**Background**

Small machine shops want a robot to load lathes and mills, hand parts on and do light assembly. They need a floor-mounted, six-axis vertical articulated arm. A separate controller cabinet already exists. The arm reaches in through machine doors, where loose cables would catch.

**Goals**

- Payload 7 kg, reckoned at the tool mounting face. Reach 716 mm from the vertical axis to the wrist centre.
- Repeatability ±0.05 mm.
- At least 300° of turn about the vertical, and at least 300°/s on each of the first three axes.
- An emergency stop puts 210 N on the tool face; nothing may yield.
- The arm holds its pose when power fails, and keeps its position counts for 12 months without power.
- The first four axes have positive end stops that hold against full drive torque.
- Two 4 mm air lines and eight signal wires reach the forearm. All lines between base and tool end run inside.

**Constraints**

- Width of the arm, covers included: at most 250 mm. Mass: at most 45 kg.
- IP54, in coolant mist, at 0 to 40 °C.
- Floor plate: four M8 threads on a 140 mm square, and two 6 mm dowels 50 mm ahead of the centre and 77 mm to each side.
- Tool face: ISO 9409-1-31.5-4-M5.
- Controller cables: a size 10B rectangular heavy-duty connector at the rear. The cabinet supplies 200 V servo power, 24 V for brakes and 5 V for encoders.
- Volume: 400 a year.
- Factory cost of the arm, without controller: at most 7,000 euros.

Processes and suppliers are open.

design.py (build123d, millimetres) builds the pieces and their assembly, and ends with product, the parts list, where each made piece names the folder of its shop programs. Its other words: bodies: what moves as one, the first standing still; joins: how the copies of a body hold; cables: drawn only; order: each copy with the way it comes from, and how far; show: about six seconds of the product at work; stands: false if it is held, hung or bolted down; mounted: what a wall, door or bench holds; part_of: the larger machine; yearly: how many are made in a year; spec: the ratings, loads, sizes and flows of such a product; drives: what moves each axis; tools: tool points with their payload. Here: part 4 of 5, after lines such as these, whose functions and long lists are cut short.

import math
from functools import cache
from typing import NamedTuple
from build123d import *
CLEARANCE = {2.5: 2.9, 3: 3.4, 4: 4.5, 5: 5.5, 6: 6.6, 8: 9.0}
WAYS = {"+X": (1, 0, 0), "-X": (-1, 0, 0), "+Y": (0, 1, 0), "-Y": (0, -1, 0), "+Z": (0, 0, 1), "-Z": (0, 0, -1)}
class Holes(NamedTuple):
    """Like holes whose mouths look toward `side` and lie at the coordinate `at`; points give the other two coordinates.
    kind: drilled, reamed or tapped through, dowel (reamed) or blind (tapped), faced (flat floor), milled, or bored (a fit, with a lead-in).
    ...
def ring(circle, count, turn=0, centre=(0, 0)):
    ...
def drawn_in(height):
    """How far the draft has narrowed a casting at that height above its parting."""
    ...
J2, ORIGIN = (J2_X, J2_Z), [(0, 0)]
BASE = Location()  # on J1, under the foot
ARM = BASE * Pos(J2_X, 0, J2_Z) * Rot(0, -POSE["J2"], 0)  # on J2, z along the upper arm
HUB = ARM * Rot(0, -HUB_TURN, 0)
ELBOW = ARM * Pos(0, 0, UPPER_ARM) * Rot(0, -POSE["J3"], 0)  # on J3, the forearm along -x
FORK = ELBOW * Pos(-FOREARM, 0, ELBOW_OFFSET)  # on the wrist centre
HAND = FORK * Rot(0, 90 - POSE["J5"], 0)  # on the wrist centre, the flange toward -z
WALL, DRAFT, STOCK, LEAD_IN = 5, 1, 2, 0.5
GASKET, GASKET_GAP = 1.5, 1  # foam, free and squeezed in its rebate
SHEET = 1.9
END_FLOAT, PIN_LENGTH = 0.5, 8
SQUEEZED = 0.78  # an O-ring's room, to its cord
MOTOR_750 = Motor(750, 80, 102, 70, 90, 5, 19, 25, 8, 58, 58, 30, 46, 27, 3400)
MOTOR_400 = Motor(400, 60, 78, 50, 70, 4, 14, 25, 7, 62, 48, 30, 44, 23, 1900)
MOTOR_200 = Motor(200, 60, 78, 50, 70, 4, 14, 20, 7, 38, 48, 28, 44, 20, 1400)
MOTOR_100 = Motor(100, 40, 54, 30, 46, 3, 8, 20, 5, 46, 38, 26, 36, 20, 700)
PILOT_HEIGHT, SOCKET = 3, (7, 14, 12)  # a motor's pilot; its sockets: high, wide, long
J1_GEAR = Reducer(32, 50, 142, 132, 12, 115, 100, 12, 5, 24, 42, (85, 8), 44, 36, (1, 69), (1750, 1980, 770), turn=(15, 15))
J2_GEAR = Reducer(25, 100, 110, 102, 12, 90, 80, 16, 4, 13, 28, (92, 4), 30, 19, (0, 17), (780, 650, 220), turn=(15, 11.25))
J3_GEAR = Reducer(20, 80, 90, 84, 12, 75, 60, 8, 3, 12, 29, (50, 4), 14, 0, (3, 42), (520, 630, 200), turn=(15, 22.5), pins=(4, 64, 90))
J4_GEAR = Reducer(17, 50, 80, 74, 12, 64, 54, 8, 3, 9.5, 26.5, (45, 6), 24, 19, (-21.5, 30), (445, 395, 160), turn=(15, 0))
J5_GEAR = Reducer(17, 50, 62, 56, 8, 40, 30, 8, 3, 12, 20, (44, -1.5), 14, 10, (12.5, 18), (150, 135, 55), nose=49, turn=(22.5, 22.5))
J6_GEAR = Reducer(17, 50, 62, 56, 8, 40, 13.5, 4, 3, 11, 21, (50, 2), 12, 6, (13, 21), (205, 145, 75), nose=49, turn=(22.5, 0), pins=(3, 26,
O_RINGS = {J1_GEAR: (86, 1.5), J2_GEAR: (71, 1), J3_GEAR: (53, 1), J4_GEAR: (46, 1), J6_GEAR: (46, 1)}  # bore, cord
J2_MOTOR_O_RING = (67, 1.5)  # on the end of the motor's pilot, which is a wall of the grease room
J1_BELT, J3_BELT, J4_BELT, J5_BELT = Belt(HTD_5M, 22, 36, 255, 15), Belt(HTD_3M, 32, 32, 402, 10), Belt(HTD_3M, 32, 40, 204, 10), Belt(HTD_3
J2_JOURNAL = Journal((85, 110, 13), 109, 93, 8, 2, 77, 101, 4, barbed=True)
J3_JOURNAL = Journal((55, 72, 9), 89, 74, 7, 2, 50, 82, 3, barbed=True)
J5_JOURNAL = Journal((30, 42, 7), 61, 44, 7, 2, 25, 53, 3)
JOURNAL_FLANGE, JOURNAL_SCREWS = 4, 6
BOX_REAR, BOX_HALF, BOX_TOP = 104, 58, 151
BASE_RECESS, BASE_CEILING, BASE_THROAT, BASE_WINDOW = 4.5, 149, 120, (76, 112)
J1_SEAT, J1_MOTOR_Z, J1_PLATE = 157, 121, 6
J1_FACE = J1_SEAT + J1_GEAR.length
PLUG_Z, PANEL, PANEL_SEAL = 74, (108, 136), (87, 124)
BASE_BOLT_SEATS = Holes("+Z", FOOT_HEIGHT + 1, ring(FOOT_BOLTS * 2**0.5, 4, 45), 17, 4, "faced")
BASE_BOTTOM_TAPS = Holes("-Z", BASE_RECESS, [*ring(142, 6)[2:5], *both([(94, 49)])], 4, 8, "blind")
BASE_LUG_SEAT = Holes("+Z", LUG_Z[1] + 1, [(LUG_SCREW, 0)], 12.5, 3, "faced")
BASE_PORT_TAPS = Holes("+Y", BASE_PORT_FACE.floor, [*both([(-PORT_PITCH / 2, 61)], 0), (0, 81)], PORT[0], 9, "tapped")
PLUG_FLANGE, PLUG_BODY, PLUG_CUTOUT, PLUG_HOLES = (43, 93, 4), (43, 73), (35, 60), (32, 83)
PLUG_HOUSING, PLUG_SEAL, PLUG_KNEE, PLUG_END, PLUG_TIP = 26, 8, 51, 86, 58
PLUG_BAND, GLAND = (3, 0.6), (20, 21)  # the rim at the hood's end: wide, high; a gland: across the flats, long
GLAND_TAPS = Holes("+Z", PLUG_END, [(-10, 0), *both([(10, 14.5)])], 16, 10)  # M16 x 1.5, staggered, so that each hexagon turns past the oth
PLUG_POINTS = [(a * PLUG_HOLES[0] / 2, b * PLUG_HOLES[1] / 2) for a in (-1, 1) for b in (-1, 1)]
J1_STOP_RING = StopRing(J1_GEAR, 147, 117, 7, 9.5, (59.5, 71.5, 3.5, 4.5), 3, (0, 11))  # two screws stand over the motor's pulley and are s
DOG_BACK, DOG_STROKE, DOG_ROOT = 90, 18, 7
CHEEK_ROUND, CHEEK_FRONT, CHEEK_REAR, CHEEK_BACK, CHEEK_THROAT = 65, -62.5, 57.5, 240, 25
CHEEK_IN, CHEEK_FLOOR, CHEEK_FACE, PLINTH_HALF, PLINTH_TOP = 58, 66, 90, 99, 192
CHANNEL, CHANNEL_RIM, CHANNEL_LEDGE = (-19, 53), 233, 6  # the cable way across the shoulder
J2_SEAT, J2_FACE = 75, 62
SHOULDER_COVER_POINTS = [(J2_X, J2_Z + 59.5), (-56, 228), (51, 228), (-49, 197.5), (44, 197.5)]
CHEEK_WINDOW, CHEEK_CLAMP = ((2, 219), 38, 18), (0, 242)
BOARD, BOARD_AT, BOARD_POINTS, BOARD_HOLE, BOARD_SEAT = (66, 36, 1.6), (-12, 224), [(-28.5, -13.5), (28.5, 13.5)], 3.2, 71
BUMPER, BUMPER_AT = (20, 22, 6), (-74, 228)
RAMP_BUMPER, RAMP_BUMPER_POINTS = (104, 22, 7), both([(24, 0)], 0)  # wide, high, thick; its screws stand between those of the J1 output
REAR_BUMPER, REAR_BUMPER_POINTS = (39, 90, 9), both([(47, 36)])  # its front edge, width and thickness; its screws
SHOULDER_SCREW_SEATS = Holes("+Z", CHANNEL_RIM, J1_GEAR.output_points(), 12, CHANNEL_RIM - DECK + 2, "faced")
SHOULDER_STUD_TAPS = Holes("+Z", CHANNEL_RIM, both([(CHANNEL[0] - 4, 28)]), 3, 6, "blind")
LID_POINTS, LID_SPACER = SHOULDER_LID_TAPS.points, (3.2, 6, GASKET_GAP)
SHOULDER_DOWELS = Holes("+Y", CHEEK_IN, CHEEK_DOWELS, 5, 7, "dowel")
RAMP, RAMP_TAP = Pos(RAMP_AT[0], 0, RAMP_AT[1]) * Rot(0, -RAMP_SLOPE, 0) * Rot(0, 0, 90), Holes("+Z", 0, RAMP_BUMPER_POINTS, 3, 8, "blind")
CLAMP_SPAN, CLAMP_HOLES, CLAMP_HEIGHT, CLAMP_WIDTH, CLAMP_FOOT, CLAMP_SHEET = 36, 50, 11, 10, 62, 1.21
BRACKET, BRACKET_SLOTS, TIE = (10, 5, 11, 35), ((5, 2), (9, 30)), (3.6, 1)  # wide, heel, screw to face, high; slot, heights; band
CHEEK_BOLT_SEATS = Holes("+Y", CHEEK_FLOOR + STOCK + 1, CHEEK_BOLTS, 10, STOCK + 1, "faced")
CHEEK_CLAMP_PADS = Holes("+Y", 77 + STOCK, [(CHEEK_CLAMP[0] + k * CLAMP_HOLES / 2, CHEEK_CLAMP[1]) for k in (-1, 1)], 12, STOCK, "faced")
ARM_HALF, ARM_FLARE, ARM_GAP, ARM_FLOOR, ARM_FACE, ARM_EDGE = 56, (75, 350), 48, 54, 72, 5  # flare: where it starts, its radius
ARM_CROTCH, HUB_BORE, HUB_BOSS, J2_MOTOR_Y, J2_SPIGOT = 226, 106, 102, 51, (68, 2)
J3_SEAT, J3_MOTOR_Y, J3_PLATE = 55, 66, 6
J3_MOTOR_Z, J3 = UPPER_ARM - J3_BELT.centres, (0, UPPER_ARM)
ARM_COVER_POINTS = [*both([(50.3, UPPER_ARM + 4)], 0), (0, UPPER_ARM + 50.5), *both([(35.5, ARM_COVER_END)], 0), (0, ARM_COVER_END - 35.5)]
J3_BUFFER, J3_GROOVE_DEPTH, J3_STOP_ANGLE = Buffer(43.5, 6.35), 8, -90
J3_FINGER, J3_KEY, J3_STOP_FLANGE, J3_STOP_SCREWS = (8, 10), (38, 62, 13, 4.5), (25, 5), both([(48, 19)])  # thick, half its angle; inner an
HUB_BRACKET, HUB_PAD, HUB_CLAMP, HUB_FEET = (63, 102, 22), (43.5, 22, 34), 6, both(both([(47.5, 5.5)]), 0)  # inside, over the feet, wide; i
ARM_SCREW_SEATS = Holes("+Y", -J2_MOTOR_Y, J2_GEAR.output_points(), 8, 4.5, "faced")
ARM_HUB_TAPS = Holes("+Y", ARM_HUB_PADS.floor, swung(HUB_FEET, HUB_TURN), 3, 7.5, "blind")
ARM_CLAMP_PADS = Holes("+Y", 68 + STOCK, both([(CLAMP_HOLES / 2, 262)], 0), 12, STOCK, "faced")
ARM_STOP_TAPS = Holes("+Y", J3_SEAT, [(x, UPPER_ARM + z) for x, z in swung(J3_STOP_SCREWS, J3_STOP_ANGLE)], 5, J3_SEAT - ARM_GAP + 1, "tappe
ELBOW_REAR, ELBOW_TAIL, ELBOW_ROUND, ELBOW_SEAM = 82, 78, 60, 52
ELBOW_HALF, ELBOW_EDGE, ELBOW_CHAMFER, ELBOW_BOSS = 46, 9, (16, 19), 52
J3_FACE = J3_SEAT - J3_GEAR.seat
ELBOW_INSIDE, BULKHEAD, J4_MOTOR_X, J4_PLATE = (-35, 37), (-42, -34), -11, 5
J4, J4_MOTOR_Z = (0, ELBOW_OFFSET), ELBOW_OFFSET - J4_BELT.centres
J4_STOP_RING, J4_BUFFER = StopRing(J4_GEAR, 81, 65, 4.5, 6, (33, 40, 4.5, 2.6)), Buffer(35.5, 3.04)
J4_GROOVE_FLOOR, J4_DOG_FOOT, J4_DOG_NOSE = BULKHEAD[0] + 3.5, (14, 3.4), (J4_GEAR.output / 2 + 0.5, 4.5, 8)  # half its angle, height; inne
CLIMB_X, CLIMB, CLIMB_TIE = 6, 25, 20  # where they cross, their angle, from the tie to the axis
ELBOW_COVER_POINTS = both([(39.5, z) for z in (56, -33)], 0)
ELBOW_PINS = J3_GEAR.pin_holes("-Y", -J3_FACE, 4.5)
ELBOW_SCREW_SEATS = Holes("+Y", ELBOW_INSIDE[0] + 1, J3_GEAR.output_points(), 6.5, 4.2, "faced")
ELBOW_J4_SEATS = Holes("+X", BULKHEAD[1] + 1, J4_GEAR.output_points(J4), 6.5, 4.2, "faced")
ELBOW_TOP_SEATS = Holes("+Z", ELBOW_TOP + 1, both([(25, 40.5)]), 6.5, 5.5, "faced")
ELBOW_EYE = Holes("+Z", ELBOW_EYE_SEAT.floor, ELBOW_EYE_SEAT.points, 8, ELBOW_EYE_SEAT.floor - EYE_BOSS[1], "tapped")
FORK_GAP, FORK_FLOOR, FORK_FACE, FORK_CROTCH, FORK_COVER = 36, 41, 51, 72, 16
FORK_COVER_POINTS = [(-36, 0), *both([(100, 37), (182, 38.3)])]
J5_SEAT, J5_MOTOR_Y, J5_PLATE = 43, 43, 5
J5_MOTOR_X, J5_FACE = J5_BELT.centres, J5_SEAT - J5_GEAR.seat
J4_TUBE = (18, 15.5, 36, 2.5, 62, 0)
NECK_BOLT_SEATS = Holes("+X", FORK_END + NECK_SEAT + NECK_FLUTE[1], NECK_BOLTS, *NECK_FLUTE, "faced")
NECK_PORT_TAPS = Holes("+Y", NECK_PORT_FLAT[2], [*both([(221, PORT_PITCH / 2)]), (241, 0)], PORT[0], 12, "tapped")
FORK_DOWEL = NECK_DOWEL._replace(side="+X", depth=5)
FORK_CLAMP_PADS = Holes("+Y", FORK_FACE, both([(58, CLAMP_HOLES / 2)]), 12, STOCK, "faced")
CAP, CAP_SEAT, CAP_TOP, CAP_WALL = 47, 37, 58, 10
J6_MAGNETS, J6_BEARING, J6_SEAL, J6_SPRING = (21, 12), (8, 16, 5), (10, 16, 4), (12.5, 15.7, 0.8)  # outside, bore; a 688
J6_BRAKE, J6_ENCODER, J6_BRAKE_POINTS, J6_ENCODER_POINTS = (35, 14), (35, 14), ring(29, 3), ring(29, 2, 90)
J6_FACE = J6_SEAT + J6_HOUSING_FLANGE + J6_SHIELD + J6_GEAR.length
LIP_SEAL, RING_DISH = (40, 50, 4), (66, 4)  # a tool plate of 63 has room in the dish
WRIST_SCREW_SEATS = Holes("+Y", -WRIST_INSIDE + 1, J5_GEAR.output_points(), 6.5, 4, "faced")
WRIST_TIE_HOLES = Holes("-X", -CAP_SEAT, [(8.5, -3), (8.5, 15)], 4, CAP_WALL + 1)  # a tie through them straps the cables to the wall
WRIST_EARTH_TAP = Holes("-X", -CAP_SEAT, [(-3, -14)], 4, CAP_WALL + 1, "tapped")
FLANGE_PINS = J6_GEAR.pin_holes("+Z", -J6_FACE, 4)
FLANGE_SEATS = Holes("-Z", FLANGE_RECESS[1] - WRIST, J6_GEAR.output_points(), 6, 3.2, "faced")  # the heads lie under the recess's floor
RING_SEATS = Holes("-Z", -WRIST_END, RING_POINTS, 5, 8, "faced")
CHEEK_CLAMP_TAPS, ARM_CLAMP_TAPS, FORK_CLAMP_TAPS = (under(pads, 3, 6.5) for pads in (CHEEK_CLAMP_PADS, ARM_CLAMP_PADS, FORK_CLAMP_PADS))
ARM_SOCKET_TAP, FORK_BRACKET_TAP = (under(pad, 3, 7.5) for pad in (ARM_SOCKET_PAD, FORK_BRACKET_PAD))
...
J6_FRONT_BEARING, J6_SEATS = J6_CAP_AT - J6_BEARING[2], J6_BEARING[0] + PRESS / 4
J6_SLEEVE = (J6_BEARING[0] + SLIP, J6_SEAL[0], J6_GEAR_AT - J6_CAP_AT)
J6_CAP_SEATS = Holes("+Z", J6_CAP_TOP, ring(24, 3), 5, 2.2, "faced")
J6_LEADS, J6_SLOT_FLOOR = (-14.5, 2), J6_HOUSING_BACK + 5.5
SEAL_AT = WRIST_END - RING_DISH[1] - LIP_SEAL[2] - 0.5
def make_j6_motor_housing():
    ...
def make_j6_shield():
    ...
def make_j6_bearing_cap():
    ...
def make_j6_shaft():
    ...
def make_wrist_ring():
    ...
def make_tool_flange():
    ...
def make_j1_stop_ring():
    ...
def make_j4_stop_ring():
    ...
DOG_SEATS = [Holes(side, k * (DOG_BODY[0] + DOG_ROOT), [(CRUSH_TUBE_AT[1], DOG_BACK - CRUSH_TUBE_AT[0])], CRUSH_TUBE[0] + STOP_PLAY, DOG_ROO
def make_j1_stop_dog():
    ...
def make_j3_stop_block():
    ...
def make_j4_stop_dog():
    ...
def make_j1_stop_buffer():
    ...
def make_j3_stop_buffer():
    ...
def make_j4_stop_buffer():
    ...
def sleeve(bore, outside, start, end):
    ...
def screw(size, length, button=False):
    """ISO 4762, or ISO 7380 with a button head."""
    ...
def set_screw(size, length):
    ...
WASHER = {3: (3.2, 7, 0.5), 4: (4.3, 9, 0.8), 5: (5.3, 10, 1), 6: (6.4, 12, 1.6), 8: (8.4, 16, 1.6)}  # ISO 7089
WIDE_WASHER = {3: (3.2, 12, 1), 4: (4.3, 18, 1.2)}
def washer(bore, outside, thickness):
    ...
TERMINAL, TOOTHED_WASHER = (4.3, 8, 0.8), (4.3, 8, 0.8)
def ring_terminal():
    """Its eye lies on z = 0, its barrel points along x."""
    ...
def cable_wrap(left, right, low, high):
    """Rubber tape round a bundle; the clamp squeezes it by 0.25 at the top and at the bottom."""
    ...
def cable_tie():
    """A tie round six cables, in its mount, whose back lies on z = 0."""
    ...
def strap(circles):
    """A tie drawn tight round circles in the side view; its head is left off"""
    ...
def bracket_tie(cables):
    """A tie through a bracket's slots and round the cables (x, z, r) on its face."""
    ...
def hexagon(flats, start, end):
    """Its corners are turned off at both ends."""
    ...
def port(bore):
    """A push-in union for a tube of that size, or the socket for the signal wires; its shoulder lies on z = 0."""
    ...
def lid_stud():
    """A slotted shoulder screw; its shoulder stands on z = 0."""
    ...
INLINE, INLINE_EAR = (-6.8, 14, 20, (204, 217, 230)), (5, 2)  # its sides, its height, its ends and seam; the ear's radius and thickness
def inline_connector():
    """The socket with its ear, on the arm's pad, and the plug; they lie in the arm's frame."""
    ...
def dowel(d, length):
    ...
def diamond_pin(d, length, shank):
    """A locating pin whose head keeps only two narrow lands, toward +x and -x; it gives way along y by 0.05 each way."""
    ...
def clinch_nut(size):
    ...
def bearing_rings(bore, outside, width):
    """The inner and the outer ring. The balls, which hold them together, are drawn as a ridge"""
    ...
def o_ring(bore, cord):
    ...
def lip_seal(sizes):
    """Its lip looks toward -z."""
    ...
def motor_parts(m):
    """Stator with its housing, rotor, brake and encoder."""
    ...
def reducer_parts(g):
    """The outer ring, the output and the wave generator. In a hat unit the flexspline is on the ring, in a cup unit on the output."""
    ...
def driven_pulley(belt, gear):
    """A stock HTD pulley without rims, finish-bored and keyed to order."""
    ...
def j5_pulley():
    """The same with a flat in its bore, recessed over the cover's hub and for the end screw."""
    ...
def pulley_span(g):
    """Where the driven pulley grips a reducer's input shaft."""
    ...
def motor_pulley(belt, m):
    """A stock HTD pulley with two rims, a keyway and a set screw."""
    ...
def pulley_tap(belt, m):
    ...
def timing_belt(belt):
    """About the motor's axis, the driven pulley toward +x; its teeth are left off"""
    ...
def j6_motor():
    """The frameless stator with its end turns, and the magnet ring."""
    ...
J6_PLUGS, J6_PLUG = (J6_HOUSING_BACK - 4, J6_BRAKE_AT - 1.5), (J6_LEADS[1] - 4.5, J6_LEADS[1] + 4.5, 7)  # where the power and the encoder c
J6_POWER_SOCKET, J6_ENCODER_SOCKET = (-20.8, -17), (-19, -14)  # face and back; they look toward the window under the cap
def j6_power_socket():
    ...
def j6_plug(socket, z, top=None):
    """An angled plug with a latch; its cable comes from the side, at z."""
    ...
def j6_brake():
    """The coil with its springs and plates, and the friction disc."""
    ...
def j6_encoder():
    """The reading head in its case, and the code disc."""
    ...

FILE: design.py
def plug_housing():
    """The bulkhead housing with its two locking levers; its flange stands on z = 0."""
    wide, long = PLUG_BODY
    with BuildPart() as part:
        with BuildSketch():
            RectangleRounded(*PLUG_FLANGE[:2], 4)
            with Locations(*PLUG_POINTS):
                Circle(CLEARANCE[4] / 2, mode=Mode.SUBTRACT)
        extrude(amount=PLUG_FLANGE[2])
        with BuildSketch():
            RectangleRounded(wide, long - 1, 4)
        extrude(amount=PLUG_HOUSING - 6)
        with BuildSketch():
            RectangleRounded(PLUG_CUTOUT[0], PLUG_CUTOUT[1] + 4, 2)
        extrude(amount=PLUG_HOUSING, mode=Mode.SUBTRACT)
        for k in (-1, 1):
            with BuildSketch(Plane.YZ) as cheek:
                Polygon(*[(k * y, z) for y, z in ((13, 7), (23, 7), (long / 2 + 3.5, 21), (long / 2 + 3.5, 35), (24, 35), (22, 24), (13, 17))][::k], align=None)
                fillet(cheek.vertices(), 2)
            lever = extrude(amount=wide / 2 + 2, both=True, mode=Mode.PRIVATE)
            add(lever - block(-wide / 2, wide / 2, -long, long, 0, 50) - block(-wide / 2 - 0.3, wide / 2 + 0.3, -long, long, PLUG_HOUSING - 6, 50))
            add(block(-wide, wide, *sorted((k * 28, k * 31)), 25, 32), mode=Mode.SUBTRACT)  # the slots in the lever
            for side in ("+X", "-X"):  # its hollow rivets
                add(post(side, (k * 17.5, 11), 7.5, sum(WAYS[side]) * wide / 2, sum(WAYS[side]) * (wide / 2 + 3.2)))
                sink(Holes(side, sum(WAYS[side]) * (wide / 2 + 3.2), [(k * 17.5, 11)], 4, 3, "faced"))
    return part.part


def plug_insert():
    """The contact insert, with its crimp side toward the base."""
    with BuildPart() as part:
        with BuildSketch(Plane.XY.offset(2)):
            RectangleRounded(PLUG_CUTOUT[0], PLUG_CUTOUT[1] + 4, 2)
        extrude(amount=PLUG_HOUSING - 8.5)
    return part.part


def plug_seal():
    """The rubber collar between the housing and the hood."""
    wide, long = PLUG_BODY
    with BuildPart() as part:
        with BuildSketch(Plane.XY.offset(PLUG_HOUSING - 6)):
            RectangleRounded(wide - 1, long - 1, 4)
            RectangleRounded(PLUG_CUTOUT[0], PLUG_CUTOUT[1] + 4, 2, mode=Mode.SUBTRACT)
        extrude(amount=PLUG_SEAL)
    return part.part


def plug_hood():
    wide, long = PLUG_BODY
    with BuildPart() as part:
        with BuildSketch(Plane.YZ):
            side = [(long / 2, PLUG_HOUSING - 6 + PLUG_SEAL), (long / 2, PLUG_KNEE), (PLUG_TIP / 2, PLUG_END)]
            Polygon(*side, *[(-y, z) for y, z in side[::-1]], align=None)
        extrude(amount=wide / 2, both=True)
        fillet([e for e in part.edges() if e.center().Z > PLUG_HOUSING + PLUG_SEAL and e.bounding_box().size.X < 1], 3)
        with BuildSketch(Plane.XY.offset(PLUG_END)):
            RectangleRounded(wide + 2 * PLUG_BAND[1], PLUG_TIP + 4 * PLUG_BAND[1], 3)
        extrude(amount=-PLUG_BAND[0])
        add(block(3 - wide / 2, wide / 2 - 3, 3 - long / 2, long / 2 - 3, 0, PLUG_KNEE), mode=Mode.SUBTRACT)
        sink(GLAND_TAPS._replace(depth=PLUG_END - PLUG_KNEE))
        for k in (-1, 1):
            for start, end in ((6, long / 2 - 3), (3 - long / 2, -6)):
                add(block(*sorted((k * wide / 2, k * (wide / 2 - 1.5))), start, end, PLUG_KNEE - 2.5, PLUG_KNEE), mode=Mode.SUBTRACT)
    return part.part


def plug_gland():
    """One of the three M16 glands for the cables to the controller, with its cap nut; its shoulder lies on z = 0."""
    flats, length = GLAND
    with BuildPart() as part:
        add([round_piece([(GLAND_TAPS.d, -8, 7), (flats - 1, 7, length)], lead=1), hexagon(flats, 0, 4), hexagon(flats, 6, length - 3)])
        add(sleeve(0, 10.5, -8, length), mode=Mode.SUBTRACT)
    return part.part


# ---------------------------------------------------------------- where things stand

FLIP = Rot(180, 0, 0)


def frame(origin, x, z):
    return Plane(origin, WAYS[x], WAYS[z]).location


def near(y, at=(0, 0)):
    """On the drive side, looking out."""
    return frame((at[0], -y, at[1]), "+X", "-Y")


def far(y, at=(0, 0), x="-X"):
    """On the cable side, looking out."""
    return frame((at[0], y, at[1]), x, "+Y")


def up(height):
    return Pos(0, 0, height)


MOTORS = {"J1": MOTOR_750, "J2": MOTOR_750, "J3": MOTOR_400, "J4": MOTOR_200, "J5": MOTOR_100}
GEARS = {"J1": J1_GEAR, "J2": J2_GEAR, "J3": J3_GEAR, "J4": J4_GEAR, "J5": J5_GEAR, "J6": J6_GEAR}
BELTS = {"J1": J1_BELT, "J3": J3_BELT, "J4": J4_BELT, "J5": J5_BELT}
JOURNALS = {"J2": J2_JOURNAL, "J3": J3_JOURNAL, "J5": J5_JOURNAL}
LINKS = ["base", "shoulder", "upper arm", "elbow", "forearm", "wrist", "flange"]
CARRIER = {"J1": "base", "J2": "upper arm", "J3": "upper arm", "J4": "elbow", "J5": "forearm", "J6": "wrist"}  # the link that holds the motor

DRIVE = {  # the motor's flange face, with x toward the driven pulley
    "J1": BASE * frame((J1_BELT.centres, 0, J1_MOTOR_Z), "-X", "+Z"),
    "J2": HUB * near(J2_MOTOR_Y),
    "J3": ARM * frame((0, -J3_MOTOR_Y, J3_MOTOR_Z), "+Z", "-Y"),
    "J4": ELBOW * frame((J4_MOTOR_X, 0, J4_MOTOR_Z), "+Z", "-X"),
    "J5": FORK * frame((J5_MOTOR_X, -J5_MOTOR_Y, 0), "-X", "-Y"),
}
MOTOR = {j: place * Rot(0, 0, 0 if j in ("J2", "J4") else 180) for j, place in DRIVE.items()}  # turned so that the sockets face the harness
OUTPUT = {  # the reducer's output face
    "J1": BASE * frame((0, 0, J1_FACE), "+X", "-Z"),
    "J2": ARM * near(J2_FACE),
    "J3": ELBOW * near(J3_FACE),
    "J4": ELBOW * frame((BULKHEAD[0], *J4), "+Y", "-X"),
    "J5": HAND * near(J5_FACE),
    "J6": HAND * up(-J6_FACE),
}
RING = OUTPUT | {"J2": BASE * near(J2_FACE, J2), "J3": ARM * near(J3_FACE, J3), "J5": FORK * near(J5_FACE)}
PULLEY = {j: RING[j] * up(pulley_span(GEARS[j])[0]) for j in ("J1", "J3", "J4")}
JOURNAL = {"J2": BASE * far(CHEEK_FLOOR, J2), "J3": ARM * far(J3_SEAT, J3), "J5": FORK * far(J5_SEAT)}
BEARING = {j: JOURNAL[j] * up(journal_steps(JOURNALS[j])[0][0][1]) for j in JOURNALS}
O_RING = {j: RING[j] * up(g.length + g.boss[1] - 0.3 * O_RINGS[g][1] if g is J6_GEAR else 0.3 * O_RINGS[g][1]) for j, g in GEARS.items() if g in O_RINGS}
AXIS_6 = HAND * FLIP
J6_BEARINGS = [AXIS_6 * up(z) for z in (J6_REAR_BEARING, J6_FRONT_BEARING)]
J5_BEARINGS = [RING["J5"] * up(z) for z in J5_BEARINGS_AT]
PANEL_AT = BASE * frame((BOX_REAR, 0, PLUG_Z), "+Y", "+X")
PLUG_AT = PANEL_AT * up(SHEET)
J1_TUBE_AT, J4_TUBE_AT = BASE * up(J1_FACE), RING["J4"] * up(J4_GEAR.length + J4_GEAR.boss[1])
BOARD_PLACE = BASE * near(BOARD_SEAT, BOARD_AT)
BUMPER_PLACE, RAMP_PLACE = BASE * frame((CHEEK_FRONT + drawn_in(-BUMPER_AT[0]), *BUMPER_AT), "+Y", "-X"), BASE * RAMP
CAP_PLACE = HAND * frame((-CAP_SEAT, 0, 0), "+Z", "-X")
ELBOW_COVER_PLACE = ELBOW * frame((ELBOW_SEAM, 0, 0), "+Y", "+X")
STRAPS = [BASE * far(CHEEK_CLAMP_PADS.floor, CHEEK_CLAMP), ARM * far(ARM_CLAMP_PADS.floor, (0, ARM_CLAMP_PADS.points[0][1])), FORK * far(FORK_CLAMP_PADS.floor, (FORK_CLAMP_PADS.points[0][0], 0), "+Z")]
HUB_BRACKET_AT = HUB * far(HUB_PAD[2])
CLAMPS = [*(place * up(CLAMP_SHEET) for place in STRAPS), HUB * far(HUB_TOP, (0, HUB_CLAMP))]
BUNDLES = {"Shoulder": (-16.2, 16.2, 0.3, 10), "Arm": (-13.4, 11, 1.3, 10.5), "Fork": (-5.5, 5.1, 5.75, 9.85)}  # the room in each clamp's wrap
BUNDLES["Hub"] = BUNDLES["Shoulder"]
TIES = [BASE * frame((58.5, k * (BOX_HALF - WALL), 53.1), "+Z", side) for k, side in ((-1, "+Y"), (1, "-Y"))]
BRACKETS = [ELBOW * ELBOW_BRACKET, FORK * frame(FORK_BRACKET_TAP.centres()[0], "-Z", "+Y")]
LID_PLACE = BASE * up(CHANNEL_RIM)
SHOULDER_SIDES = [BASE * near(CHEEK_FACE), BASE * far(CHEEK_FACE)]
ARM_SIDES = [ARM * near(ARM_FACE), ARM * far(ARM_FACE)]
FORK_SIDES = [FORK * near(FORK_FACE), FORK * far(FORK_FACE, x="+X")]
EARTH_SPACER, EYE_PLUG = (6.4, 11, 5), (8, 8)
STOP_RINGS = {j: RING[j] * up(GEARS[j].seat) * FLIP for j in ("J1", "J4")}
J1_DOG_AT, J4_DOG_AT = BASE * near(-DOG_BACK), ELBOW * frame((J4_GROOVE_FLOOR, *J4), "+Z", "-X")
J3_BLOCK_AT = ARM * near(-J3_SEAT - J3_STOP_FLANGE[1], J3) * Rot(0, 0, J3_STOP_ANGLE)


def buffer_places(j, b, floor):
    """At both ends of a groove, standing on the plane of that frame; the second one is turned over."""
    _, first, last = stop_groove(j)
    return [floor * Rot(0, 0, first), floor * up(b.thickness) * Rot(0, 0, last) * FLIP]


J3_BUFFERS = buffer_places("J3", J3_BUFFER, ELBOW * near(J3_GROOVE_DEPTH - ELBOW_HALF - J3_BUFFER.thickness))
J4_BUFFERS = buffer_places("J4", J4_BUFFER, J4_DOG_AT * Rot(0, 0, -90))


class Bond(NamedTuple):
    """An earth stud: its link, its seat, and the ways its terminals point, the incoming one first."""

    body: str
    place: Location
    turns: tuple

    def terminals(self):
        return [self.place * up(k * TERMINAL[2]) * Rot(0, 0, turn) for k, turn in enumerate(self.turns)]

    def top(self):
        return self.place * up(len(self.turns) * TERMINAL[2])


BONDS = {
    "Base": Bond("base", BASE * frame(BASE_EARTH_TAP.centres()[0], "+X", "-Z"), (0,)),
    "Shoulder": Bond("shoulder", BASE * frame(SHOULDER_EARTH_TAP.centres()[0], "-X", "+Z"), (0, -90)),
    "Arm": Bond("upper arm", ARM * frame(ARM_EARTH_TAP.centres()[0], "-Z", "+Y"), (0, 150)),
    "Elbow": Bond("elbow", ELBOW * frame(ELBOW_EARTH_TAP.centres()[0], "+Y", "+X"), (-5, -55)),
    "Fork": Bond("forearm", FORK * frame(FORK_EARTH_TAP.centres()[0], "+X", "+Y"), (-30, 180)),
    "Wrist": Bond("wrist", HAND * frame(WRIST_EARTH_TAP.centres()[0], "+Z", "-X"), (-18,)),
}

# The cables lie in lanes of two layers: power (k = 1) and encoder (k = -1), the two air tubes, or the tool's signals and the earth
LANES, LAYER = {"J3": -13.6, "air": -8.9, "tool": -4.7, "J5": -0.5, "J6": 3.7, "J4": 8.1, "J2": 13.3}, 2.4
HUB_LANES = {1: 29.4, -1: 25}  # the layers pass between the J2 encoder and the liner
WRIST_LANE = 2 + CAP_WALL - CAP_SEAT  # along the wall under the cap


def wrist_tie():
    (_, low), (_, high) = WRIST_TIE_HOLES.points
    low, high = low + TIE[1] / 2, high - TIE[1] / 2
    return strap([(-CAP_SEAT, high, 0.02), (-CAP_SEAT, low, 0.02), (WRIST_LANE + 1, low + 2, 2), (WRIST_LANE + 1, high - 2, 2)])


class Screws(NamedTuple):
    size: float
    length: float
    body: str
    places: list
    button: bool = False


def on(place, points, height, under=False):
    """Screw seats at points of a frame; under: the heads look toward its -z."""
    return [place * Pos(x, y, height) * Rot(180 * under, 0, 0) for x, y in points]


def at_floors(place, holes):
    return [place * p for p in holes.floors()]


def at_mouths(place, holes, height=0):
    return [place * p for p in holes.places(-height)]


def pin_places(place, holes):
    """Two pins at their floors, each with its y along the line from the first to the second."""
    first, second = (Vector(c) for c in holes.centres(holes.depth))
    return [place * Plane(c, (second - first).cross(Vector(WAYS[holes.side])), WAYS[holes.side]).location for c in (first, second)]


def drive_pins(place, holes):
    """The pilot centres the reducer's output, so both pins bear only round the axis."""
    return each(pin_places(place, holes), diamond_pin(holes.d, PIN_LENGTH, holes.depth))


def cover_seats(place, points, seats):
    return [place * Pos(x, y, seat) for (x, y), seat in zip(points, seats)]


def plate_seats(j):
    p = MOTOR_PLATES[j]
    return on(DRIVE[j], p.slots, p.thickness) if j in ("J3", "J5") else on(DRIVE[j], p.slots, 0, True)


def motor_seats(j):
    return on(DRIVE[j], ring(MOTORS[j].circle, 4, 45), -MOTORS[j].flange, True)


def ring_seats(j, from_output, over=0):
    """The seats of a reducer's ring screws; over: what lies between their heads and the ring."""
    g = GEARS[j]
    return on(RING[j], g.ring_points(), g.seat - over if from_output else g.length + over, from_output)


def set_screw_place(j):
    m = MOTORS[j]
    return MOTOR[j] * pulley_tap(BELTS[j], m).places(1)[0]


END_WASHER = {"J3": RING["J3"] * up(pulley_span(J3_GEAR)[1]), "J5": RING["J5"] * up(J5_WEB[1])}
FLOOR_WASHERS, EARTH_SEAT = at_floors(BASE, BASE_BOLT_SEATS), at_floors(BASE, BASE_LUG_SEAT)[0]
LID_TOP = LID_PLACE * up(GASKET_GAP + SHEET)
PORTS = [at_mouths(BASE, BASE_PORT_TAPS), at_mouths(FORK, NECK_PORT_TAPS)]  # in each place two for air, then the one for signals
CHEEK_PIN, CHEEK_PINS = (SHOULDER_DOWELS.d, 2 * SHOULDER_DOWELS.depth), pin_places(BASE, SHOULDER_DOWELS)
FAR_COVER_POINTS = [(-x, z) for x, z in SHOULDER_COVER_POINTS]
SHOULDER_SCREWS = [cover_seats(place, points, SHOULDER_COVER_SEATS) for place, points in zip(SHOULDER_SIDES, (SHOULDER_COVER_POINTS, FAR_COVER_POINTS))]
ELBOW_SCREWS = cover_seats(ELBOW_COVER_PLACE, ELBOW_COVER_POINTS, ELBOW_COVER_SEATS)

# Blackened screws are of class 12.9. Each bolt ring holds about three times its joint's peak torque by friction, or has drive pins.
SCREWS = {
    "Floor bolt": Screws(8, BASE_BOLT_SEATS.floor + WASHER[8][2], "base", [p * up(WASHER[8][2]) for p in FLOOR_WASHERS]),
    "Earth screw": Screws(6, 16, "base", [EARTH_SEAT * up(EARTH_SPACER[2] + WASHER[6][2])]),
    **{f"{name} bond screw": Screws(4, 8, bond.body, [bond.top() * up(TOOTHED_WASHER[2])]) for name, bond in BONDS.items()},
    "Bottom screw": Screws(4, 8, "base", at_mouths(BASE, BASE_BOTTOM_TAPS, SHEET), True),
    "Panel screw": Screws(4, 8, "base", on(PANEL_AT, PANEL_POINTS, SHEET), True),
    "Plug screw": Screws(4, 8, "base", on(PLUG_AT, PLUG_POINTS, PLUG_FLANGE[2]), True),
    "J1 ring screw": Screws(5, 25, "base", on(STOP_RINGS["J1"], J1_STOP_RING.points(True), 0)),
    "J1 stop screw": Screws(5, 30, "base", on(STOP_RINGS["J1"], J1_STOP_RING.points(), J1_STOP_RING.seat)),
    "J1 motor screw": Screws(5, 14, "base", motor_seats("J1")),
    "J1 plate screw": Screws(5, 16, "base", [p * up(WASHER[5][2]) for p in plate_seats("J1")]),
    "J1 output screw": Screws(5, 16, "shoulder", at_floors(BASE, SHOULDER_SCREW_SEATS)),
    "J2 ring screw": Screws(4, 25, "shoulder", ring_seats("J2", False)),
    "J2 output screw": Screws(4, 14, "upper arm", at_floors(ARM, ARM_SCREW_SEATS)),
    "J2 motor screw": Screws(5, 16, "upper arm", motor_seats("J2")),
    "J2 end screw": Screws(5, 12, "J2 rotor", [OUTPUT["J2"] * up(J2_GEAR.shaft_ends[1])]),
    "Hub bracket screw": Screws(3, 8, "upper arm", at_mouths(ARM, ARM_HUB_TAPS, SHEET)),
    "Hub clamp screw": Screws(3, 6, "upper arm", on(CLAMPS[3], CLAMP_POINTS, CLAMP_SHEET)),
    "Cheek screw": Screws(5, 16, "shoulder", at_floors(BASE, CHEEK_BOLT_SEATS)),
    "J2 journal screw": Screws(4, 12, "shoulder", on(JOURNAL["J2"], journal_holes(J2_JOURNAL).points, JOURNAL_FLANGE)),
    "Lid screw": Screws(3, 8, "shoulder", on(LID_PLACE, LID_POINTS, GASKET_GAP + SHEET), True),
    "Board screw": Screws(3, 6, "shoulder", on(BOARD_PLACE, BOARD_POINTS, BOARD[2])),
    "Bumper screw": Screws(3, 8, "shoulder", [BUMPER_PLACE * up(BUMPER_SEAT), *on(RAMP_PLACE, RAMP_BUMPER_POINTS, BUMPER_SEAT)], True),
    "Rear bumper screw": Screws(3, 12, "shoulder", on(LID_TOP, REAR_BUMPER_POINTS, BUMPER_SEAT), True),
    "Shoulder clamp screw": Screws(3, 8, "shoulder", at_mouths(BASE, CHEEK_CLAMP_TAPS, 2 * CLAMP_SHEET)),
    "Shoulder cover screw": Screws(4, 16, "shoulder", SHOULDER_SCREWS[0][1:] + SHOULDER_SCREWS[1][1:]),
    "Shoulder cover top screw": Screws(4, 20, "shoulder", [side[0] for side in SHOULDER_SCREWS]),
    "J3 ring screw": Screws(3, 22, "upper arm", ring_seats("J3", False)),
    "J3 output screw": Screws(3, 10, "elbow", at_floors(ELBOW, ELBOW_SCREW_SEATS)),
    "J3 end screw": Screws(4, 8, "J3 input", [END_WASHER["J3"] * up(WIDE_WASHER[4][2])], True),
    "J3 journal screw": Screws(3, 10, "upper arm", on(JOURNAL["J3"], journal_holes(J3_JOURNAL).points, JOURNAL_FLANGE)),
    "J3 stop screw": Screws(5, 12, "upper arm", at_mouths(ARM, ARM_STOP_TAPS, J3_STOP_FLANGE[1])),
    "J3 motor screw": Screws(4, 12, "upper arm", motor_seats("J3")),
    "J3 plate screw": Screws(4, 14, "upper arm", [p * up(WASHER[4][2]) for p in plate_seats("J3")]),
    "Arm clamp screw": Screws(3, 8, "upper arm", at_mouths(ARM, ARM_CLAMP_TAPS, 2 * CLAMP_SHEET)),
    "Socket screw": Screws(3, 8, "upper arm", at_mouths(ARM, ARM_SOCKET_TAP, INLINE_EAR[1])),
    "Arm cover screw": Screws(4, 25, "upper arm", [p for side in ARM_SIDES for p in cover_seats(side, ARM_COVER_POINTS, [ARM_COVER_SEAT] * 6)]),
    "J4 ring screw": Screws(3, 30, "forearm", ring_seats("J4", True, J4_STOP_RING.seat)),
    "J4 output screw": Screws(3, 10, "elbow", at_floors(ELBOW, ELBOW_J4_SEATS)),
    "J4 tube screw": Screws(3, 8, "forearm", on(J4_TUBE_AT, J4_TUBE_HOLES.points, J4_TUBE[3])),
    "J4 motor screw": Screws(4, 12, "elbow", motor_seats("J4")),
    "J4 plate screw": Screws(4, 14, "elbow", [p * up(WASHER[4][2]) for p in plate_seats("J4")]),
    "Elbow bracket screw": Screws(3, 6, "elbow", [BRACKETS[0] * up(SHEET)]),
    "Elbow cover top screw": Screws(3, 16, "elbow", ELBOW_SCREWS[:2]),
    "Elbow cover screw": Screws(3, 25, "elbow", ELBOW_SCREWS[2:]),
    "Blanking screw": Screws(3, 5, "elbow", at_floors(ELBOW, ELBOW_TOP_SEATS)),
    "Neck screw": Screws(5, 14, "forearm", at_floors(FORK, NECK_BOLT_SEATS)),
    "J5 ring screw": Screws(3, 18, "forearm", ring_seats("J5", False, J5_COVER_FLANGE)),
    "J5 output screw": Screws(3, 8, "wrist", at_floors(HAND, WRIST_SCREW_SEATS)),
    "J5 end screw": Screws(3, 6, "J5 input", [END_WASHER["J5"] * up(WIDE_WASHER[3][2])], True),
    "J5 journal screw": Screws(3, 10, "forearm", on(JOURNAL["J5"], journal_holes(J5_JOURNAL).points, JOURNAL_FLANGE)),
    "J5 motor screw": Screws(3, 10, "forearm", motor_seats("J5")),
    "J5 plate screw": Screws(3, 10, "forearm", [p * up(WASHER[3][2]) for p in plate_seats("J5")]),
    "Fork clamp screw": Screws(3, 8, "forearm", at_mouths(FORK, FORK_CLAMP_TAPS, 2 * CLAMP_SHEET)),
    "Fork bracket screw": Screws(3, 8, "forearm", [BRACKETS[1] * up(SHEET)]),
    "Fork cover screw": Screws(3, 16, "forearm", [p for side in FORK_SIDES for p in cover_seats(side, FORK_COVER_POINTS, [FORK_COVER_SEAT] * 5)]),
    "J6 brake screw": Screws(2.5, 16, "wrist", on(AXIS_6, J6_BRAKE_POINTS, J6_BRAKE_AT + 3, True)),
    "J6 encoder screw": Screws(2.5, 8, "wrist", on(AXIS_6, J6_ENCODER_POINTS, J6_BRAKE_AT - 4, True)),
    "J6 cap screw": Screws(2.5, 8, "wrist", at_floors(AXIS_6, J6_CAP_SEATS)),
    "J6 ring screw": Screws(3, 25, "wrist", ring_seats("J6", True)),
    "Flange screw": Screws(3, 8, "flange", at_floors(HAND, FLANGE_SEATS)),
    "Wrist ring screw": Screws(2.5, 16, "wrist", at_floors(HAND, RING_SEATS)),
    "Wrist cap screw": Screws(3, 20, "wrist", on(CAP_PLACE, CAP_SCREWS, CAP_SCREW_SEAT)),
}


def screws(name):
    s = SCREWS[name]
    return [place * screw(s.size, s.length, s.button) for place in s.places]


def washers(j):
    return [place * washer(*WASHER[MOTOR_PLATES[j].screw]) for place in plate_seats(j)]


def each(places, piece):
    return [place * piece for place in places]


if __name__ == "__main__":
    stator, rotor, brake, encoder = ({j: MOTOR[j] * motor_parts(m)[k] for j, m in MOTORS.items()} for k in range(4))
    gear_ring, gear_output, wave_generator = ({j: places[j] * reducer_parts(g)[k] for j, g in GEARS.items()} for k, places in enumerate((RING, OUTPUT, RING | {"J2": MOTOR["J2"] * up(J2_FACE - J2_MOTOR_Y)})))
    inner_race, outer_race = ({j: BEARING[j] * bearing_rings(*JOURNALS[j].bearing)[k] for j in JOURNALS} for k in range(2))
    shoulder_gasket, (inline_socket, inline_plug) = make_shoulder_gasket(), inline_connector()
    assembly = Compound(children=[
        BASE * make_base(),  # Base-1
        *each(FLOOR_WASHERS, washer(*WASHER[8])),  # Floor washer
        *screws("Floor bolt"),  # Floor bolt
        EARTH_SEAT * washer(*WASHER[6]),  # Earth washer-1
        EARTH_SEAT * up(WASHER[6][2]) * washer(*EARTH_SPACER),  # Earth spacer-1
        *screws("Earth screw"),  # Earth screw
        *each([place for bond in BONDS.values() for place in bond.terminals()], ring_terminal()),  # Ring terminal
        *each([bond.top() for bond in BONDS.values()], washer(*TOOTHED_WASHER)),  # Toothed washer
        *screws("Base bond screw"),  # Base bond screw
        *screws("Shoulder bond screw"),  # Shoulder bond screw
        *screws("Arm bond screw"),  # Arm bond screw
        *screws("Elbow bond screw"),  # Elbow bond screw
        *screws("Fork bond screw"),  # Fork bond screw
        *screws("Wrist bond screw"),  # Wrist bond screw
        *each([place for places in PORTS for place in places[:2]], port(4)),  # Air union
        *each([places[2] for places in PORTS], port(8)),  # Signal socket
        *each(TIES, cable_tie()),  # Cable tie
        BASE * up(BASE_RECESS - SHEET) * make_bottom_plate(),  # Bottom plate-1
        *screws("Bottom screw"),  # Bottom screw
        PANEL_AT * up(-GASKET_GAP) * make_connector_gasket(),  # Connector gasket-1

        PANEL_AT * make_connector_plate(),  # Connector plate-1
        *each(on(PANEL_AT, PLUG_POINTS, 0, True), clinch_nut(4)),  # Clinch nut
        *screws("Panel screw"),  # Panel screw
        PLUG_AT * plug_housing(),  # Plug housing-1
        PLUG_AT * plug_insert(),  # Plug insert-1
        PLUG_AT * plug_seal(),  # Plug seal-1
        PLUG_AT * plug_hood(),  # Plug hood-1
        *each(at_mouths(PLUG_AT, GLAND_TAPS), plug_gland()),  # Plug gland
        *screws("Plug screw"),  # Plug screw
        gear_ring["J1"],  # J1 reducer ring-1
        gear_output["J1"],  # J1 circular spline-1
        wave_generator["J1"],  # J1 wave generator-1
        O_RING["J1"] * o_ring(*O_RINGS[J1_GEAR]),  # J1 O-ring-1
        *screws("J1 ring screw"),  # J1 ring screw
        STOP_RINGS["J1"] * make_j1_stop_ring(),  # J1 stop ring-1
        *screws("J1 stop screw"),  # J1 stop screw
        J1_DOG_AT * make_j1_stop_dog(),  # J1 stop dog-1
        *each([at_floors(J1_DOG_AT, seat)[0] for seat in DOG_SEATS], make_j1_stop_buffer()),  # J1 stop buffer
        PULLEY["J1"] * driven_pulley(J1_BELT, J1_GEAR),  # J1 pulley-1
        stator["J1"],  # J1 stator-1
        rotor["J1"],  # J1 rotor-1
        brake["J1"],  # J1 brake-1
        encoder["J1"],  # J1 encoder-1
        MOTOR["J1"] * motor_pulley(J1_BELT, MOTOR_750),  # J1 motor pulley-1
        set_screw_place("J1") * set_screw(3, 4),  # J1 set screw-1
        DRIVE["J1"] * timing_belt(J1_BELT),  # J1 belt-1
        DRIVE["J1"] * make_j1_motor_plate(),  # J1 motor plate-1
        *screws("J1 motor screw"),  # J1 motor screw
        *washers("J1"),  # J1 plate washer
        *screws("J1 plate screw"),  # J1 plate screw
        BASE * make_shoulder(),  # Shoulder-1
        *screws("J1 output screw"),  # J1 output screw
        J1_TUBE_AT * make_j1_cable_tube(),  # J1 cable tube-1
        LID_PLACE * make_lid_gasket(),  # Lid gasket-1
        *each(on(LID_PLACE, LID_POINTS + REAR_BUMPER_POINTS, 0), washer(*LID_SPACER)),  # Lid spacer
        LID_PLACE * up(GASKET_GAP) * make_shoulder_lid(),  # Shoulder lid-1
        *screws("Lid screw"),  # Lid screw
        *each(at_mouths(BASE, SHOULDER_STUD_TAPS), lid_stud()),  # Lid stud
        BUMPER_PLACE * make_bumper(),  # Bumper-1
        RAMP_PLACE * make_ramp_bumper(),  # Ramp bumper-1
        LID_TOP * make_rear_bumper(),  # Rear bumper-1
        *screws("Bumper screw"),  # Bumper screw
        *screws("Rear bumper screw"),  # Rear bumper screw
        BOARD_PLACE * make_battery_board(),  # Battery board-1
        *screws("Board screw"),  # Board screw
        BASE * make_shoulder_cheek(),  # Shoulder cheek-1
        CHEEK_PINS[0] * dowel(*CHEEK_PIN),  # Cheek dowel-1
        CHEEK_PINS[1] * diamond_pin(*CHEEK_PIN, SHOULDER_DOWELS.depth),  # Cheek diamond pin-1
        *screws("Cheek screw"),  # Cheek screw
        SHOULDER_SIDES[0] * shoulder_gasket,  # Shoulder gasket-1
        BASE * near(-CHEEK_FACE - GASKET) * shoulder_gasket,  # Shoulder gasket-2
        SHOULDER_SIDES[0] * make_shoulder_cover(),  # Shoulder cover-1
        SHOULDER_SIDES[1] * make_cheek_cover(),  # Cheek cover-1
        *screws("Shoulder cover screw"),  # Shoulder cover screw
        *screws("Shoulder cover top screw"),  # Shoulder cover top screw
        *each(STRAPS, make_clamp_strap()),  # Clamp strap
        CLAMPS[0] * cable_wrap(*BUNDLES["Shoulder"]),  # Shoulder cable wrap-1
        CLAMPS[1] * cable_wrap(*BUNDLES["Arm"]),  # Arm cable wrap-1
        CLAMPS[2] * cable_wrap(*BUNDLES["Fork"]),  # Fork cable wrap-1
        CLAMPS[3] * cable_wrap(*BUNDLES["Hub"]),  # Hub cable wrap-1
        *each(CLAMPS, make_cable_clamp()),  # Cable clamp
        *screws("Shoulder clamp screw"),  # Shoulder clamp screw
        gear_ring["J2"],  # J2 reducer ring-1
        gear_output["J2"],  # J2 circular spline-1
        wave_generator["J2"],  # J2 wave generator-1
        O_RING["J2"] * o_ring(*O_RINGS[J2_GEAR]),  # J2 O-ring-1
        *screws("J2 ring screw"),  # J2 ring screw
        *screws("J2 output screw"),  # J2 output screw
        stator["J2"],  # J2 stator-1
        rotor["J2"],  # J2 rotor-1
        brake["J2"],  # J2 brake-1
        encoder["J2"],  # J2 encoder-1
        *screws("J2 end screw"),  # J2 end screw
        MOTOR["J2"] * up(PILOT_HEIGHT + SQUEEZED * J2_MOTOR_O_RING[1] / 2) * o_ring(*J2_MOTOR_O_RING),  # J2 motor O-ring-1
        *screws("J2 motor screw"),  # J2 motor screw
        HUB_BRACKET_AT * make_hub_bracket(),  # Hub bracket-1
        *each(on(HUB_BRACKET_AT, HUB_HAT.nuts, HUB_HAT.height, True), clinch_nut(3)),  # Hub clinch nut
        *screws("Hub bracket screw"),  # Hub bracket screw
        *screws("Hub clamp screw"),  # Hub clamp screw
        JOURNAL["J2"] * make_j2_journal(),  # J2 journal-1
        JOURNAL["J2"] * make_j2_liner(),  # J2 liner-1
        inner_race["J2"],  # J2 bearing inner ring-1
        outer_race["J2"],  # J2 bearing outer ring-1
        *screws("J2 journal screw"),  # J2 journal screw
        ARM * make_upper_arm(),  # Upper arm-1
        *each(ARM_SIDES, make_arm_gasket()),  # Arm gasket
        *each(ARM_SIDES, make_arm_cover()),  # Arm cover
        *screws("Arm cover screw"),  # Arm cover screw
        *screws("Arm clamp screw"),  # Arm clamp screw
        ARM * inline_socket,  # Forearm socket-1
        ARM * inline_plug,  # Forearm plug-1
        *screws("Socket screw"),  # Socket screw
        J3_BLOCK_AT * make_j3_stop_block(),  # J3 stop block-1
        *screws("J3 stop screw"),  # J3 stop screw
        *each(J3_BUFFERS, make_j3_stop_buffer()),  # J3 stop buffer
        gear_ring["J3"],  # J3 reducer ring-1
        gear_output["J3"],  # J3 circular spline-1
        wave_generator["J3"],  # J3 wave generator-1
        O_RING["J3"] * o_ring(*O_RINGS[J3_GEAR]),  # J3 O-ring-1
        *screws("J3 ring screw"),  # J3 ring screw
        *screws("J3 output screw"),  # J3 output screw
        PULLEY["J3"] * driven_pulley(J3_BELT, J3_GEAR),  # J3 pulley-1
        END_WASHER["J3"] * washer(*WIDE_WASHER[4]),  # J3 end washer-1
        *screws("J3 end screw"),  # J3 end screw
        stator["J3"],  # J3 stator-1
        rotor["J3"],  # J3 rotor-1
        brake["J3"],  # J3 brake-1
        encoder["J3"],  # J3 encoder-1
        MOTOR["J3"] * motor_pulley(J3_BELT, MOTOR_400),  # J3 motor pulley-1
        set_screw_place("J3") * set_screw(3, 4),  # J3 set screw-1
        DRIVE["J3"] * timing_belt(J3_BELT),  # J3 belt-1
        DRIVE["J3"] * make_j3_motor_plate(),  # J3 motor plate-1
        *screws("J3 motor screw"),  # J3 motor screw
        *washers("J3"),  # J3 plate washer
        *screws("J3 plate screw"),  # J3 plate screw
        JOURNAL["J3"] * make_j3_journal(),  # J3 journal-1
        JOURNAL["J3"] * make_j3_liner(),  # J3 liner-1
        inner_race["J3"],  # J3 bearing inner ring-1
        outer_race["J3"],  # J3 bearing outer ring-1
        *screws("J3 journal screw"),  # J3 journal screw
        ELBOW * make_elbow_housing(),  # Elbow housing-1
        *drive_pins(ELBOW, ELBOW_PINS),  # J3 drive pin
        ELBOW_COVER_PLACE * make_elbow_gasket(),  # Elbow gasket-1
        ELBOW_COVER_PLACE * make_elbow_cover(),  # Elbow cover-1
        *screws("Elbow cover top screw"),  # Elbow cover top screw
        *screws("Elbow cover screw"),  # Elbow cover screw
        *screws("Blanking screw"),  # Blanking screw
        at_mouths(ELBOW, ELBOW_EYE)[0] * set_screw(*EYE_PLUG),  # Eye plug-1
        J4_DOG_AT * make_j4_stop_dog(),  # J4 stop dog-1
        *each(J4_BUFFERS, make_j4_stop_buffer()),  # J4 stop buffer
        *each(BRACKETS, make_cable_bracket()),  # Cable bracket
        *screws("Elbow bracket screw"),  # Elbow bracket screw
        *screws("Fork bracket screw"),  # Fork bracket screw
        BRACKETS[0] * bracket_tie([(BRACKET[2] + BUNDLE / 2, CLIMB_X - J4_MOTOR_X, BUNDLE / 2), (BRACKET[2] + 6.4, CLIMB_X - J4_MOTOR_X + 6.2, 5.3)]),  # Elbow tie-1
        BRACKETS[1] * bracket_tie([(BRACKET[2] + 4.2, sum(BRACKET_SLOTS[1]) / 2, 5.4)]),  # Fork tie-1
        gear_ring["J4"],  # J4 reducer ring-1
        gear_output["J4"],  # J4 circular spline-1
        wave_generator["J4"],  # J4 wave generator-1
        O_RING["J4"] * o_ring(*O_RINGS[J4_GEAR]),  # J4 O-ring-1
        *screws("J4 ring screw"),  # J4 ring screw
        STOP_RINGS["J4"] * make_j4_stop_ring(),  # J4 stop ring-1
        *screws("J4 output screw"),  # J4 output screw
        PULLEY["J4"] * driven_pulley(J4_BELT, J4_GEAR),  # J4 pulley-1
        J4_TUBE_AT * make_j4_cable_tube(),  # J4 cable tube-1
        *screws("J4 tube screw"),  # J4 tube screw
        stator["J4"],  # J4 stator-1
        rotor["J4"],  # J4 rotor-1
        brake["J4"],  # J4 brake-1
        encoder["J4"],  # J4 encoder-1
        MOTOR["J4"] * motor_pulley(J4_BELT, MOTOR_200),  # J4 motor pulley-1
        set_screw_place("J4") * set_screw(3, 4),  # J4 set screw-1
        DRIVE["J4"] * timing_belt(J4_BELT),  # J4 belt-1
        DRIVE["J4"] * make_j4_motor_plate(),  # J4 motor plate-1
        *screws("J4 motor screw"),  # J4 motor screw
        *washers("J4"),  # J4 plate washer
        *screws("J4 plate screw"),  # J4 plate screw
        FORK * make_forearm_neck(),  # Forearm neck-1
        FORK * make_forearm_fork(),  # Forearm fork-1
        *screws("Neck screw"),  # Neck screw
        at_floors(FORK, FORK_DOWEL)[0] * dowel(FORK_DOWEL.d, 2 * FORK_DOWEL.depth),  # Neck dowel-1
        *each(FORK_SIDES, make_fork_gasket()),  # Fork gasket
        *each(FORK_SIDES, make_fork_cover()),  # Fork cover
        *screws("Fork cover screw"),  # Fork cover screw
        *screws("Fork clamp screw"),  # Fork clamp screw
        gear_ring["J5"],  # J5 reducer ring-1
        gear_output["J5"],  # J5 flexspline-1
        wave_generator["J5"],  # J5 wave generator-1
        *screws("J5 ring screw"),  # J5 ring screw
        *screws("J5 output screw"),  # J5 output screw
        RING["J5"] * make_j5_input_shaft(),  # J5 input shaft-1
        *each(J5_BEARINGS, bearing_rings(*J5_BEARING)[0]),  # J5 input bearing inner ring
        *each(J5_BEARINGS, bearing_rings(*J5_BEARING)[1]),  # J5 input bearing outer ring
        RING["J5"] * make_j5_bearing_cover(),  # J5 bearing cover-1
        RING["J5"] * up(J5_SPACER_AT) * washer(*J5_SPACER),  # J5 pulley spacer-1
        RING["J5"] * j5_pulley(),  # J5 pulley-1
        END_WASHER["J5"] * washer(*WIDE_WASHER[3]),  # J5 end washer-1
        *screws("J5 end screw"),  # J5 end screw
        stator["J5"],  # J5 stator-1
        rotor["J5"],  # J5 rotor-1
        brake["J5"],  # J5 brake-1
        encoder["J5"],  # J5 encoder-1
        MOTOR["J5"] * motor_pulley(J5_BELT, MOTOR_100),  # J5 motor pulley-1
        set_screw_place("J5") * set_screw(3, 4),  # J5 set screw-1
        DRIVE["J5"] * timing_belt(J5_BELT),  # J5 belt-1
        DRIVE["J5"] * make_j5_motor_plate(),  # J5 motor plate-1
        *screws("J5 motor screw"),  # J5 motor screw
        *washers("J5"),  # J5 plate washer
        *screws("J5 plate screw"),  # J5 plate screw
        JOURNAL["J5"] * make_j5_journal(),  # J5 journal-1
        JOURNAL["J5"] * make_j5_liner(),  # J5 liner-1
        inner_race["J5"],  # J5 bearing inner ring-1
        outer_race["J5"],  # J5 bearing outer ring-1
        *screws("J5 journal screw"),  # J5 journal screw
        HAND * make_wrist_body(),  # Wrist body-1
        CAP_PLACE * make_cap_gasket(),  # Cap gasket-1
        CAP_PLACE * make_wrist_cap(),  # Wrist cap-1
        *screws("Wrist cap screw"),  # Wrist cap screw
        HAND * Pos(0, WRIST_TIE_HOLES.points[0][0], 0) * wrist_tie(),  # Wrist tie-1
        AXIS_6 * make_j6_motor_housing(),  # J6 motor housing-1
        AXIS_6 * make_j6_shield(),  # J6 shield-1
        AXIS_6 * make_j6_shaft(),  # J6 shaft-1
        AXIS_6 * make_j6_bearing_cap(),  # J6 bearing cap-1
        *screws("J6 cap screw"),  # J6 cap screw
        AXIS_6 * up(J6_CAP_AT) * washer(*J6_SLEEVE),  # J6 seal sleeve-1
        AXIS_6 * up(J6_CAP_TOP) * FLIP * lip_seal(J6_SEAL),  # J6 shaft seal-1
        AXIS_6 * up(J6_REAR_BEARING - J6_SPRING[2]) * washer(*J6_SPRING),  # J6 wave washer-1
        AXIS_6 * j6_motor()[0],  # J6 stator-1
        AXIS_6 * j6_motor()[1],  # J6 rotor-1
        *each(J6_BEARINGS, bearing_rings(*J6_BEARING)[0]),  # J6 bearing inner ring
        *each(J6_BEARINGS, bearing_rings(*J6_BEARING)[1]),  # J6 bearing outer ring
        AXIS_6 * j6_brake()[0],  # J6 brake-1
        AXIS_6 * j6_brake()[1],  # J6 brake disc-1
        *screws("J6 brake screw"),  # J6 brake screw
        AXIS_6 * j6_encoder()[0],  # J6 encoder-1
        AXIS_6 * j6_encoder()[1],  # J6 encoder disc-1
        *screws("J6 encoder screw"),  # J6 encoder screw
        AXIS_6 * j6_power_socket(),  # J6 power socket-1
        AXIS_6 * j6_plug(J6_POWER_SOCKET, J6_PLUGS[0], J6_SLOT_FLOOR),  # J6 power plug-1
        AXIS_6 * j6_plug(J6_ENCODER_SOCKET, J6_PLUGS[1]),  # J6 encoder plug-1
        gear_ring["J6"],  # J6 reducer ring-1
        gear_output["J6"],  # J6 flexspline-1
        wave_generator["J6"],  # J6 wave generator-1
        O_RING["J6"] * o_ring(*O_RINGS[J6_GEAR]),  # J6 O-ring-1
        *screws("J6 ring screw"),  # J6 ring screw
        AXIS_6 * make_tool_flange(),  # Tool flange-1
        *drive_pins(HAND, FLANGE_PINS),  # J6 drive pin
        *screws("Flange screw"),  # Flange screw
        AXIS_6 * make_wrist_ring(),  # Wrist ring-1
        AXIS_6 * up(SEAL_AT) * lip_seal(LIP_SEAL),  # Lip seal-1
        *screws("Wrist ring screw"),  # Wrist ring screw
    ])


# ---------------------------------------------------------------- harness

POWER = {"J1": 5.5, "J2": 5.5, "J3": 5, "J4": 4.5, "J5": 4, "J6": 4}  # cable diameters
SIGNAL, TOOL_LINE, LEAD, EARTH, BEND = 3.5, 4, 1.3, 2.5, 3.25
RISERS = {"J3": (-9, LAYER), "J5": (-4.3, LAYER), "J6": (0, LAYER), "J4": (4.4, LAYER), "J2": (9.6, LAYER), "air": (-7.5, 6.9), "tool": (-3.2, 6.9)}  # in the J1 tube
SINGLES = {"battery": (0, 3), "earth": (7, 7)}  # x in the J1 tube, and where it rises toward it
CHANNEL_LANE, CHEEK_LANE, SHANK_LANE, SLOT_LANE, ARM_LANE, FORK_LANE = 221, 83, 22, 152.5, 75, 58  # the middle between the layers
ARM_CLAMP_END, CLIMB_START = ARM_CLAMP_PADS.points[0][1] + 13, 83
# Between the cheek's clamp and the hub's the cables fan out in a loop, which gives them the length for both ends of the J2 range
LOOP_START, LOOP_END, LOOP_LAYER = CHEEK_CLAMP[1] + 12, (-19, -0.8), 7  # its first corner; its last, on the hub, and how that shifts with the lane; the layers part so far each way
LOOP = [((12, CHEEK_LANE, 280), (2.5, 0.7)), ((-28, CHEEK_LANE + 16, 276), (2.9, 1.6))]  # the corners between them, and how each shifts in x and z with the lane
# From the J3 journal through the J4 tube seven cables lie in a ring; the J4 pair and the earth climb beside it.
ROUND = dict(zip([("tool", 1), ("air", -1), ("J5", -1), ("J6", 1), ("J6", -1), ("J5", 1), ("air", 1)], ring(BUNDLE - TOOL_LINE, 7, 180)))
BESIDE = {("J4", 1): (8.5, 2.2), ("J4", -1): (8, -2), ("earth", 0): (6.2, 5.4)}
TUBE = FORK * Rot(-CLIMB, 0, 0)
FORK_TIE = {("J5", 1): (2, 3), ("J5", -1): (0.4, -2), ("J6", -1): (-2, 3.2), ("J6", 1): (-3.2, -0.4), ("earth", 0): (3.6, -1.2)}
FORK_LANES = {("J6", 1): -3.4, ("earth", 0): 0, ("J6", -1): 3.2}


def spot(place, *point):
    return (place * Pos(*point)).position


def way(place, side):
    return spot(place, *WAYS[side]) - place.position


def listed(vector):
    return [round(v, 4) for v in vector]


def cable(d, finish, corners):
    """A cable along corners (body, frame, x, y, z), bent round each of them."""
    points = [spot(*c[1:]) for c in corners]
    ways = [(b - a).normalized() for a, b in zip(points, points[1:])]
    through = [(corners[0][0], points[0], ways[0])]
    for (body, *_), point, first, second in zip(corners[1:], points[1:], ways, ways[1:]):
        half = math.radians(first.get_angle(second)) / 2
        reach = max(BEND * d * math.tan(half), 2.5)
        if (point - first * reach - through[-1][1]).length > 1.5:
            through.append((body, point - first * reach, first))
        if half > 0.3:
            through.append((body, point + (second - first).normalized() * reach * math.tan(half / 2), (first + second).normalized()))
        through.append((body, point + second * reach, second))
    through[len(through) - ((points[-1] - through[-1][1]).length < 1.5):] = [(corners[-1][0], points[-1], ways[-1])]
    return {"d": d, "finish": finish, "through": [[body, listed(p), listed(v)] for body, p, v in through]}


def from_plug(y, z):
    """Straight out of the insert and through the plate's cut-out."""
    return [("base", BASE, BOX_REAR + SHEET + 2, y, z), ("base", BASE, BOX_REAR - 5, y, z)]


def within(body, place, *points):
    return [(body, place, *point) for point in points]


def through_base(j, k):
    """From the plug's insert round the J1 motor and up the J1 tube; power (k = 1) passes on one side, signals (k = -1) on the other."""
    n, (x, rise) = (list(RISERS).index(j), (RISERS[j][0], RISERS[j][0] - 14)) if j in RISERS else (5, SINGLES[j])
    level, side, end = 47.5 + 5.6 * (n % 3), k * (41 - 6 * (n // 3)), k * (12 - 6 * (n // 3))
    y = k * LAYER if j in RISERS else -8
    return from_plug(end, level) + within("base", BASE, (72 - 3 * (n // 3), side, level), (rise, side, level), (rise, y, 88), (x, y, 116))


def through_shoulder(lane, k):
    """Out of the J1 tube, and into its lane under the lid."""
    x, y = RISERS[lane][0], k * RISERS[lane][1]
    level = CHANNEL_LANE - k * LAYER
    return within("shoulder", BASE, (x, y, CHANNEL_LANE - y), *[(LANES[lane], 28, CHANNEL_LANE - y)] * (abs(y) > LAYER), (LANES[lane], 44, level))
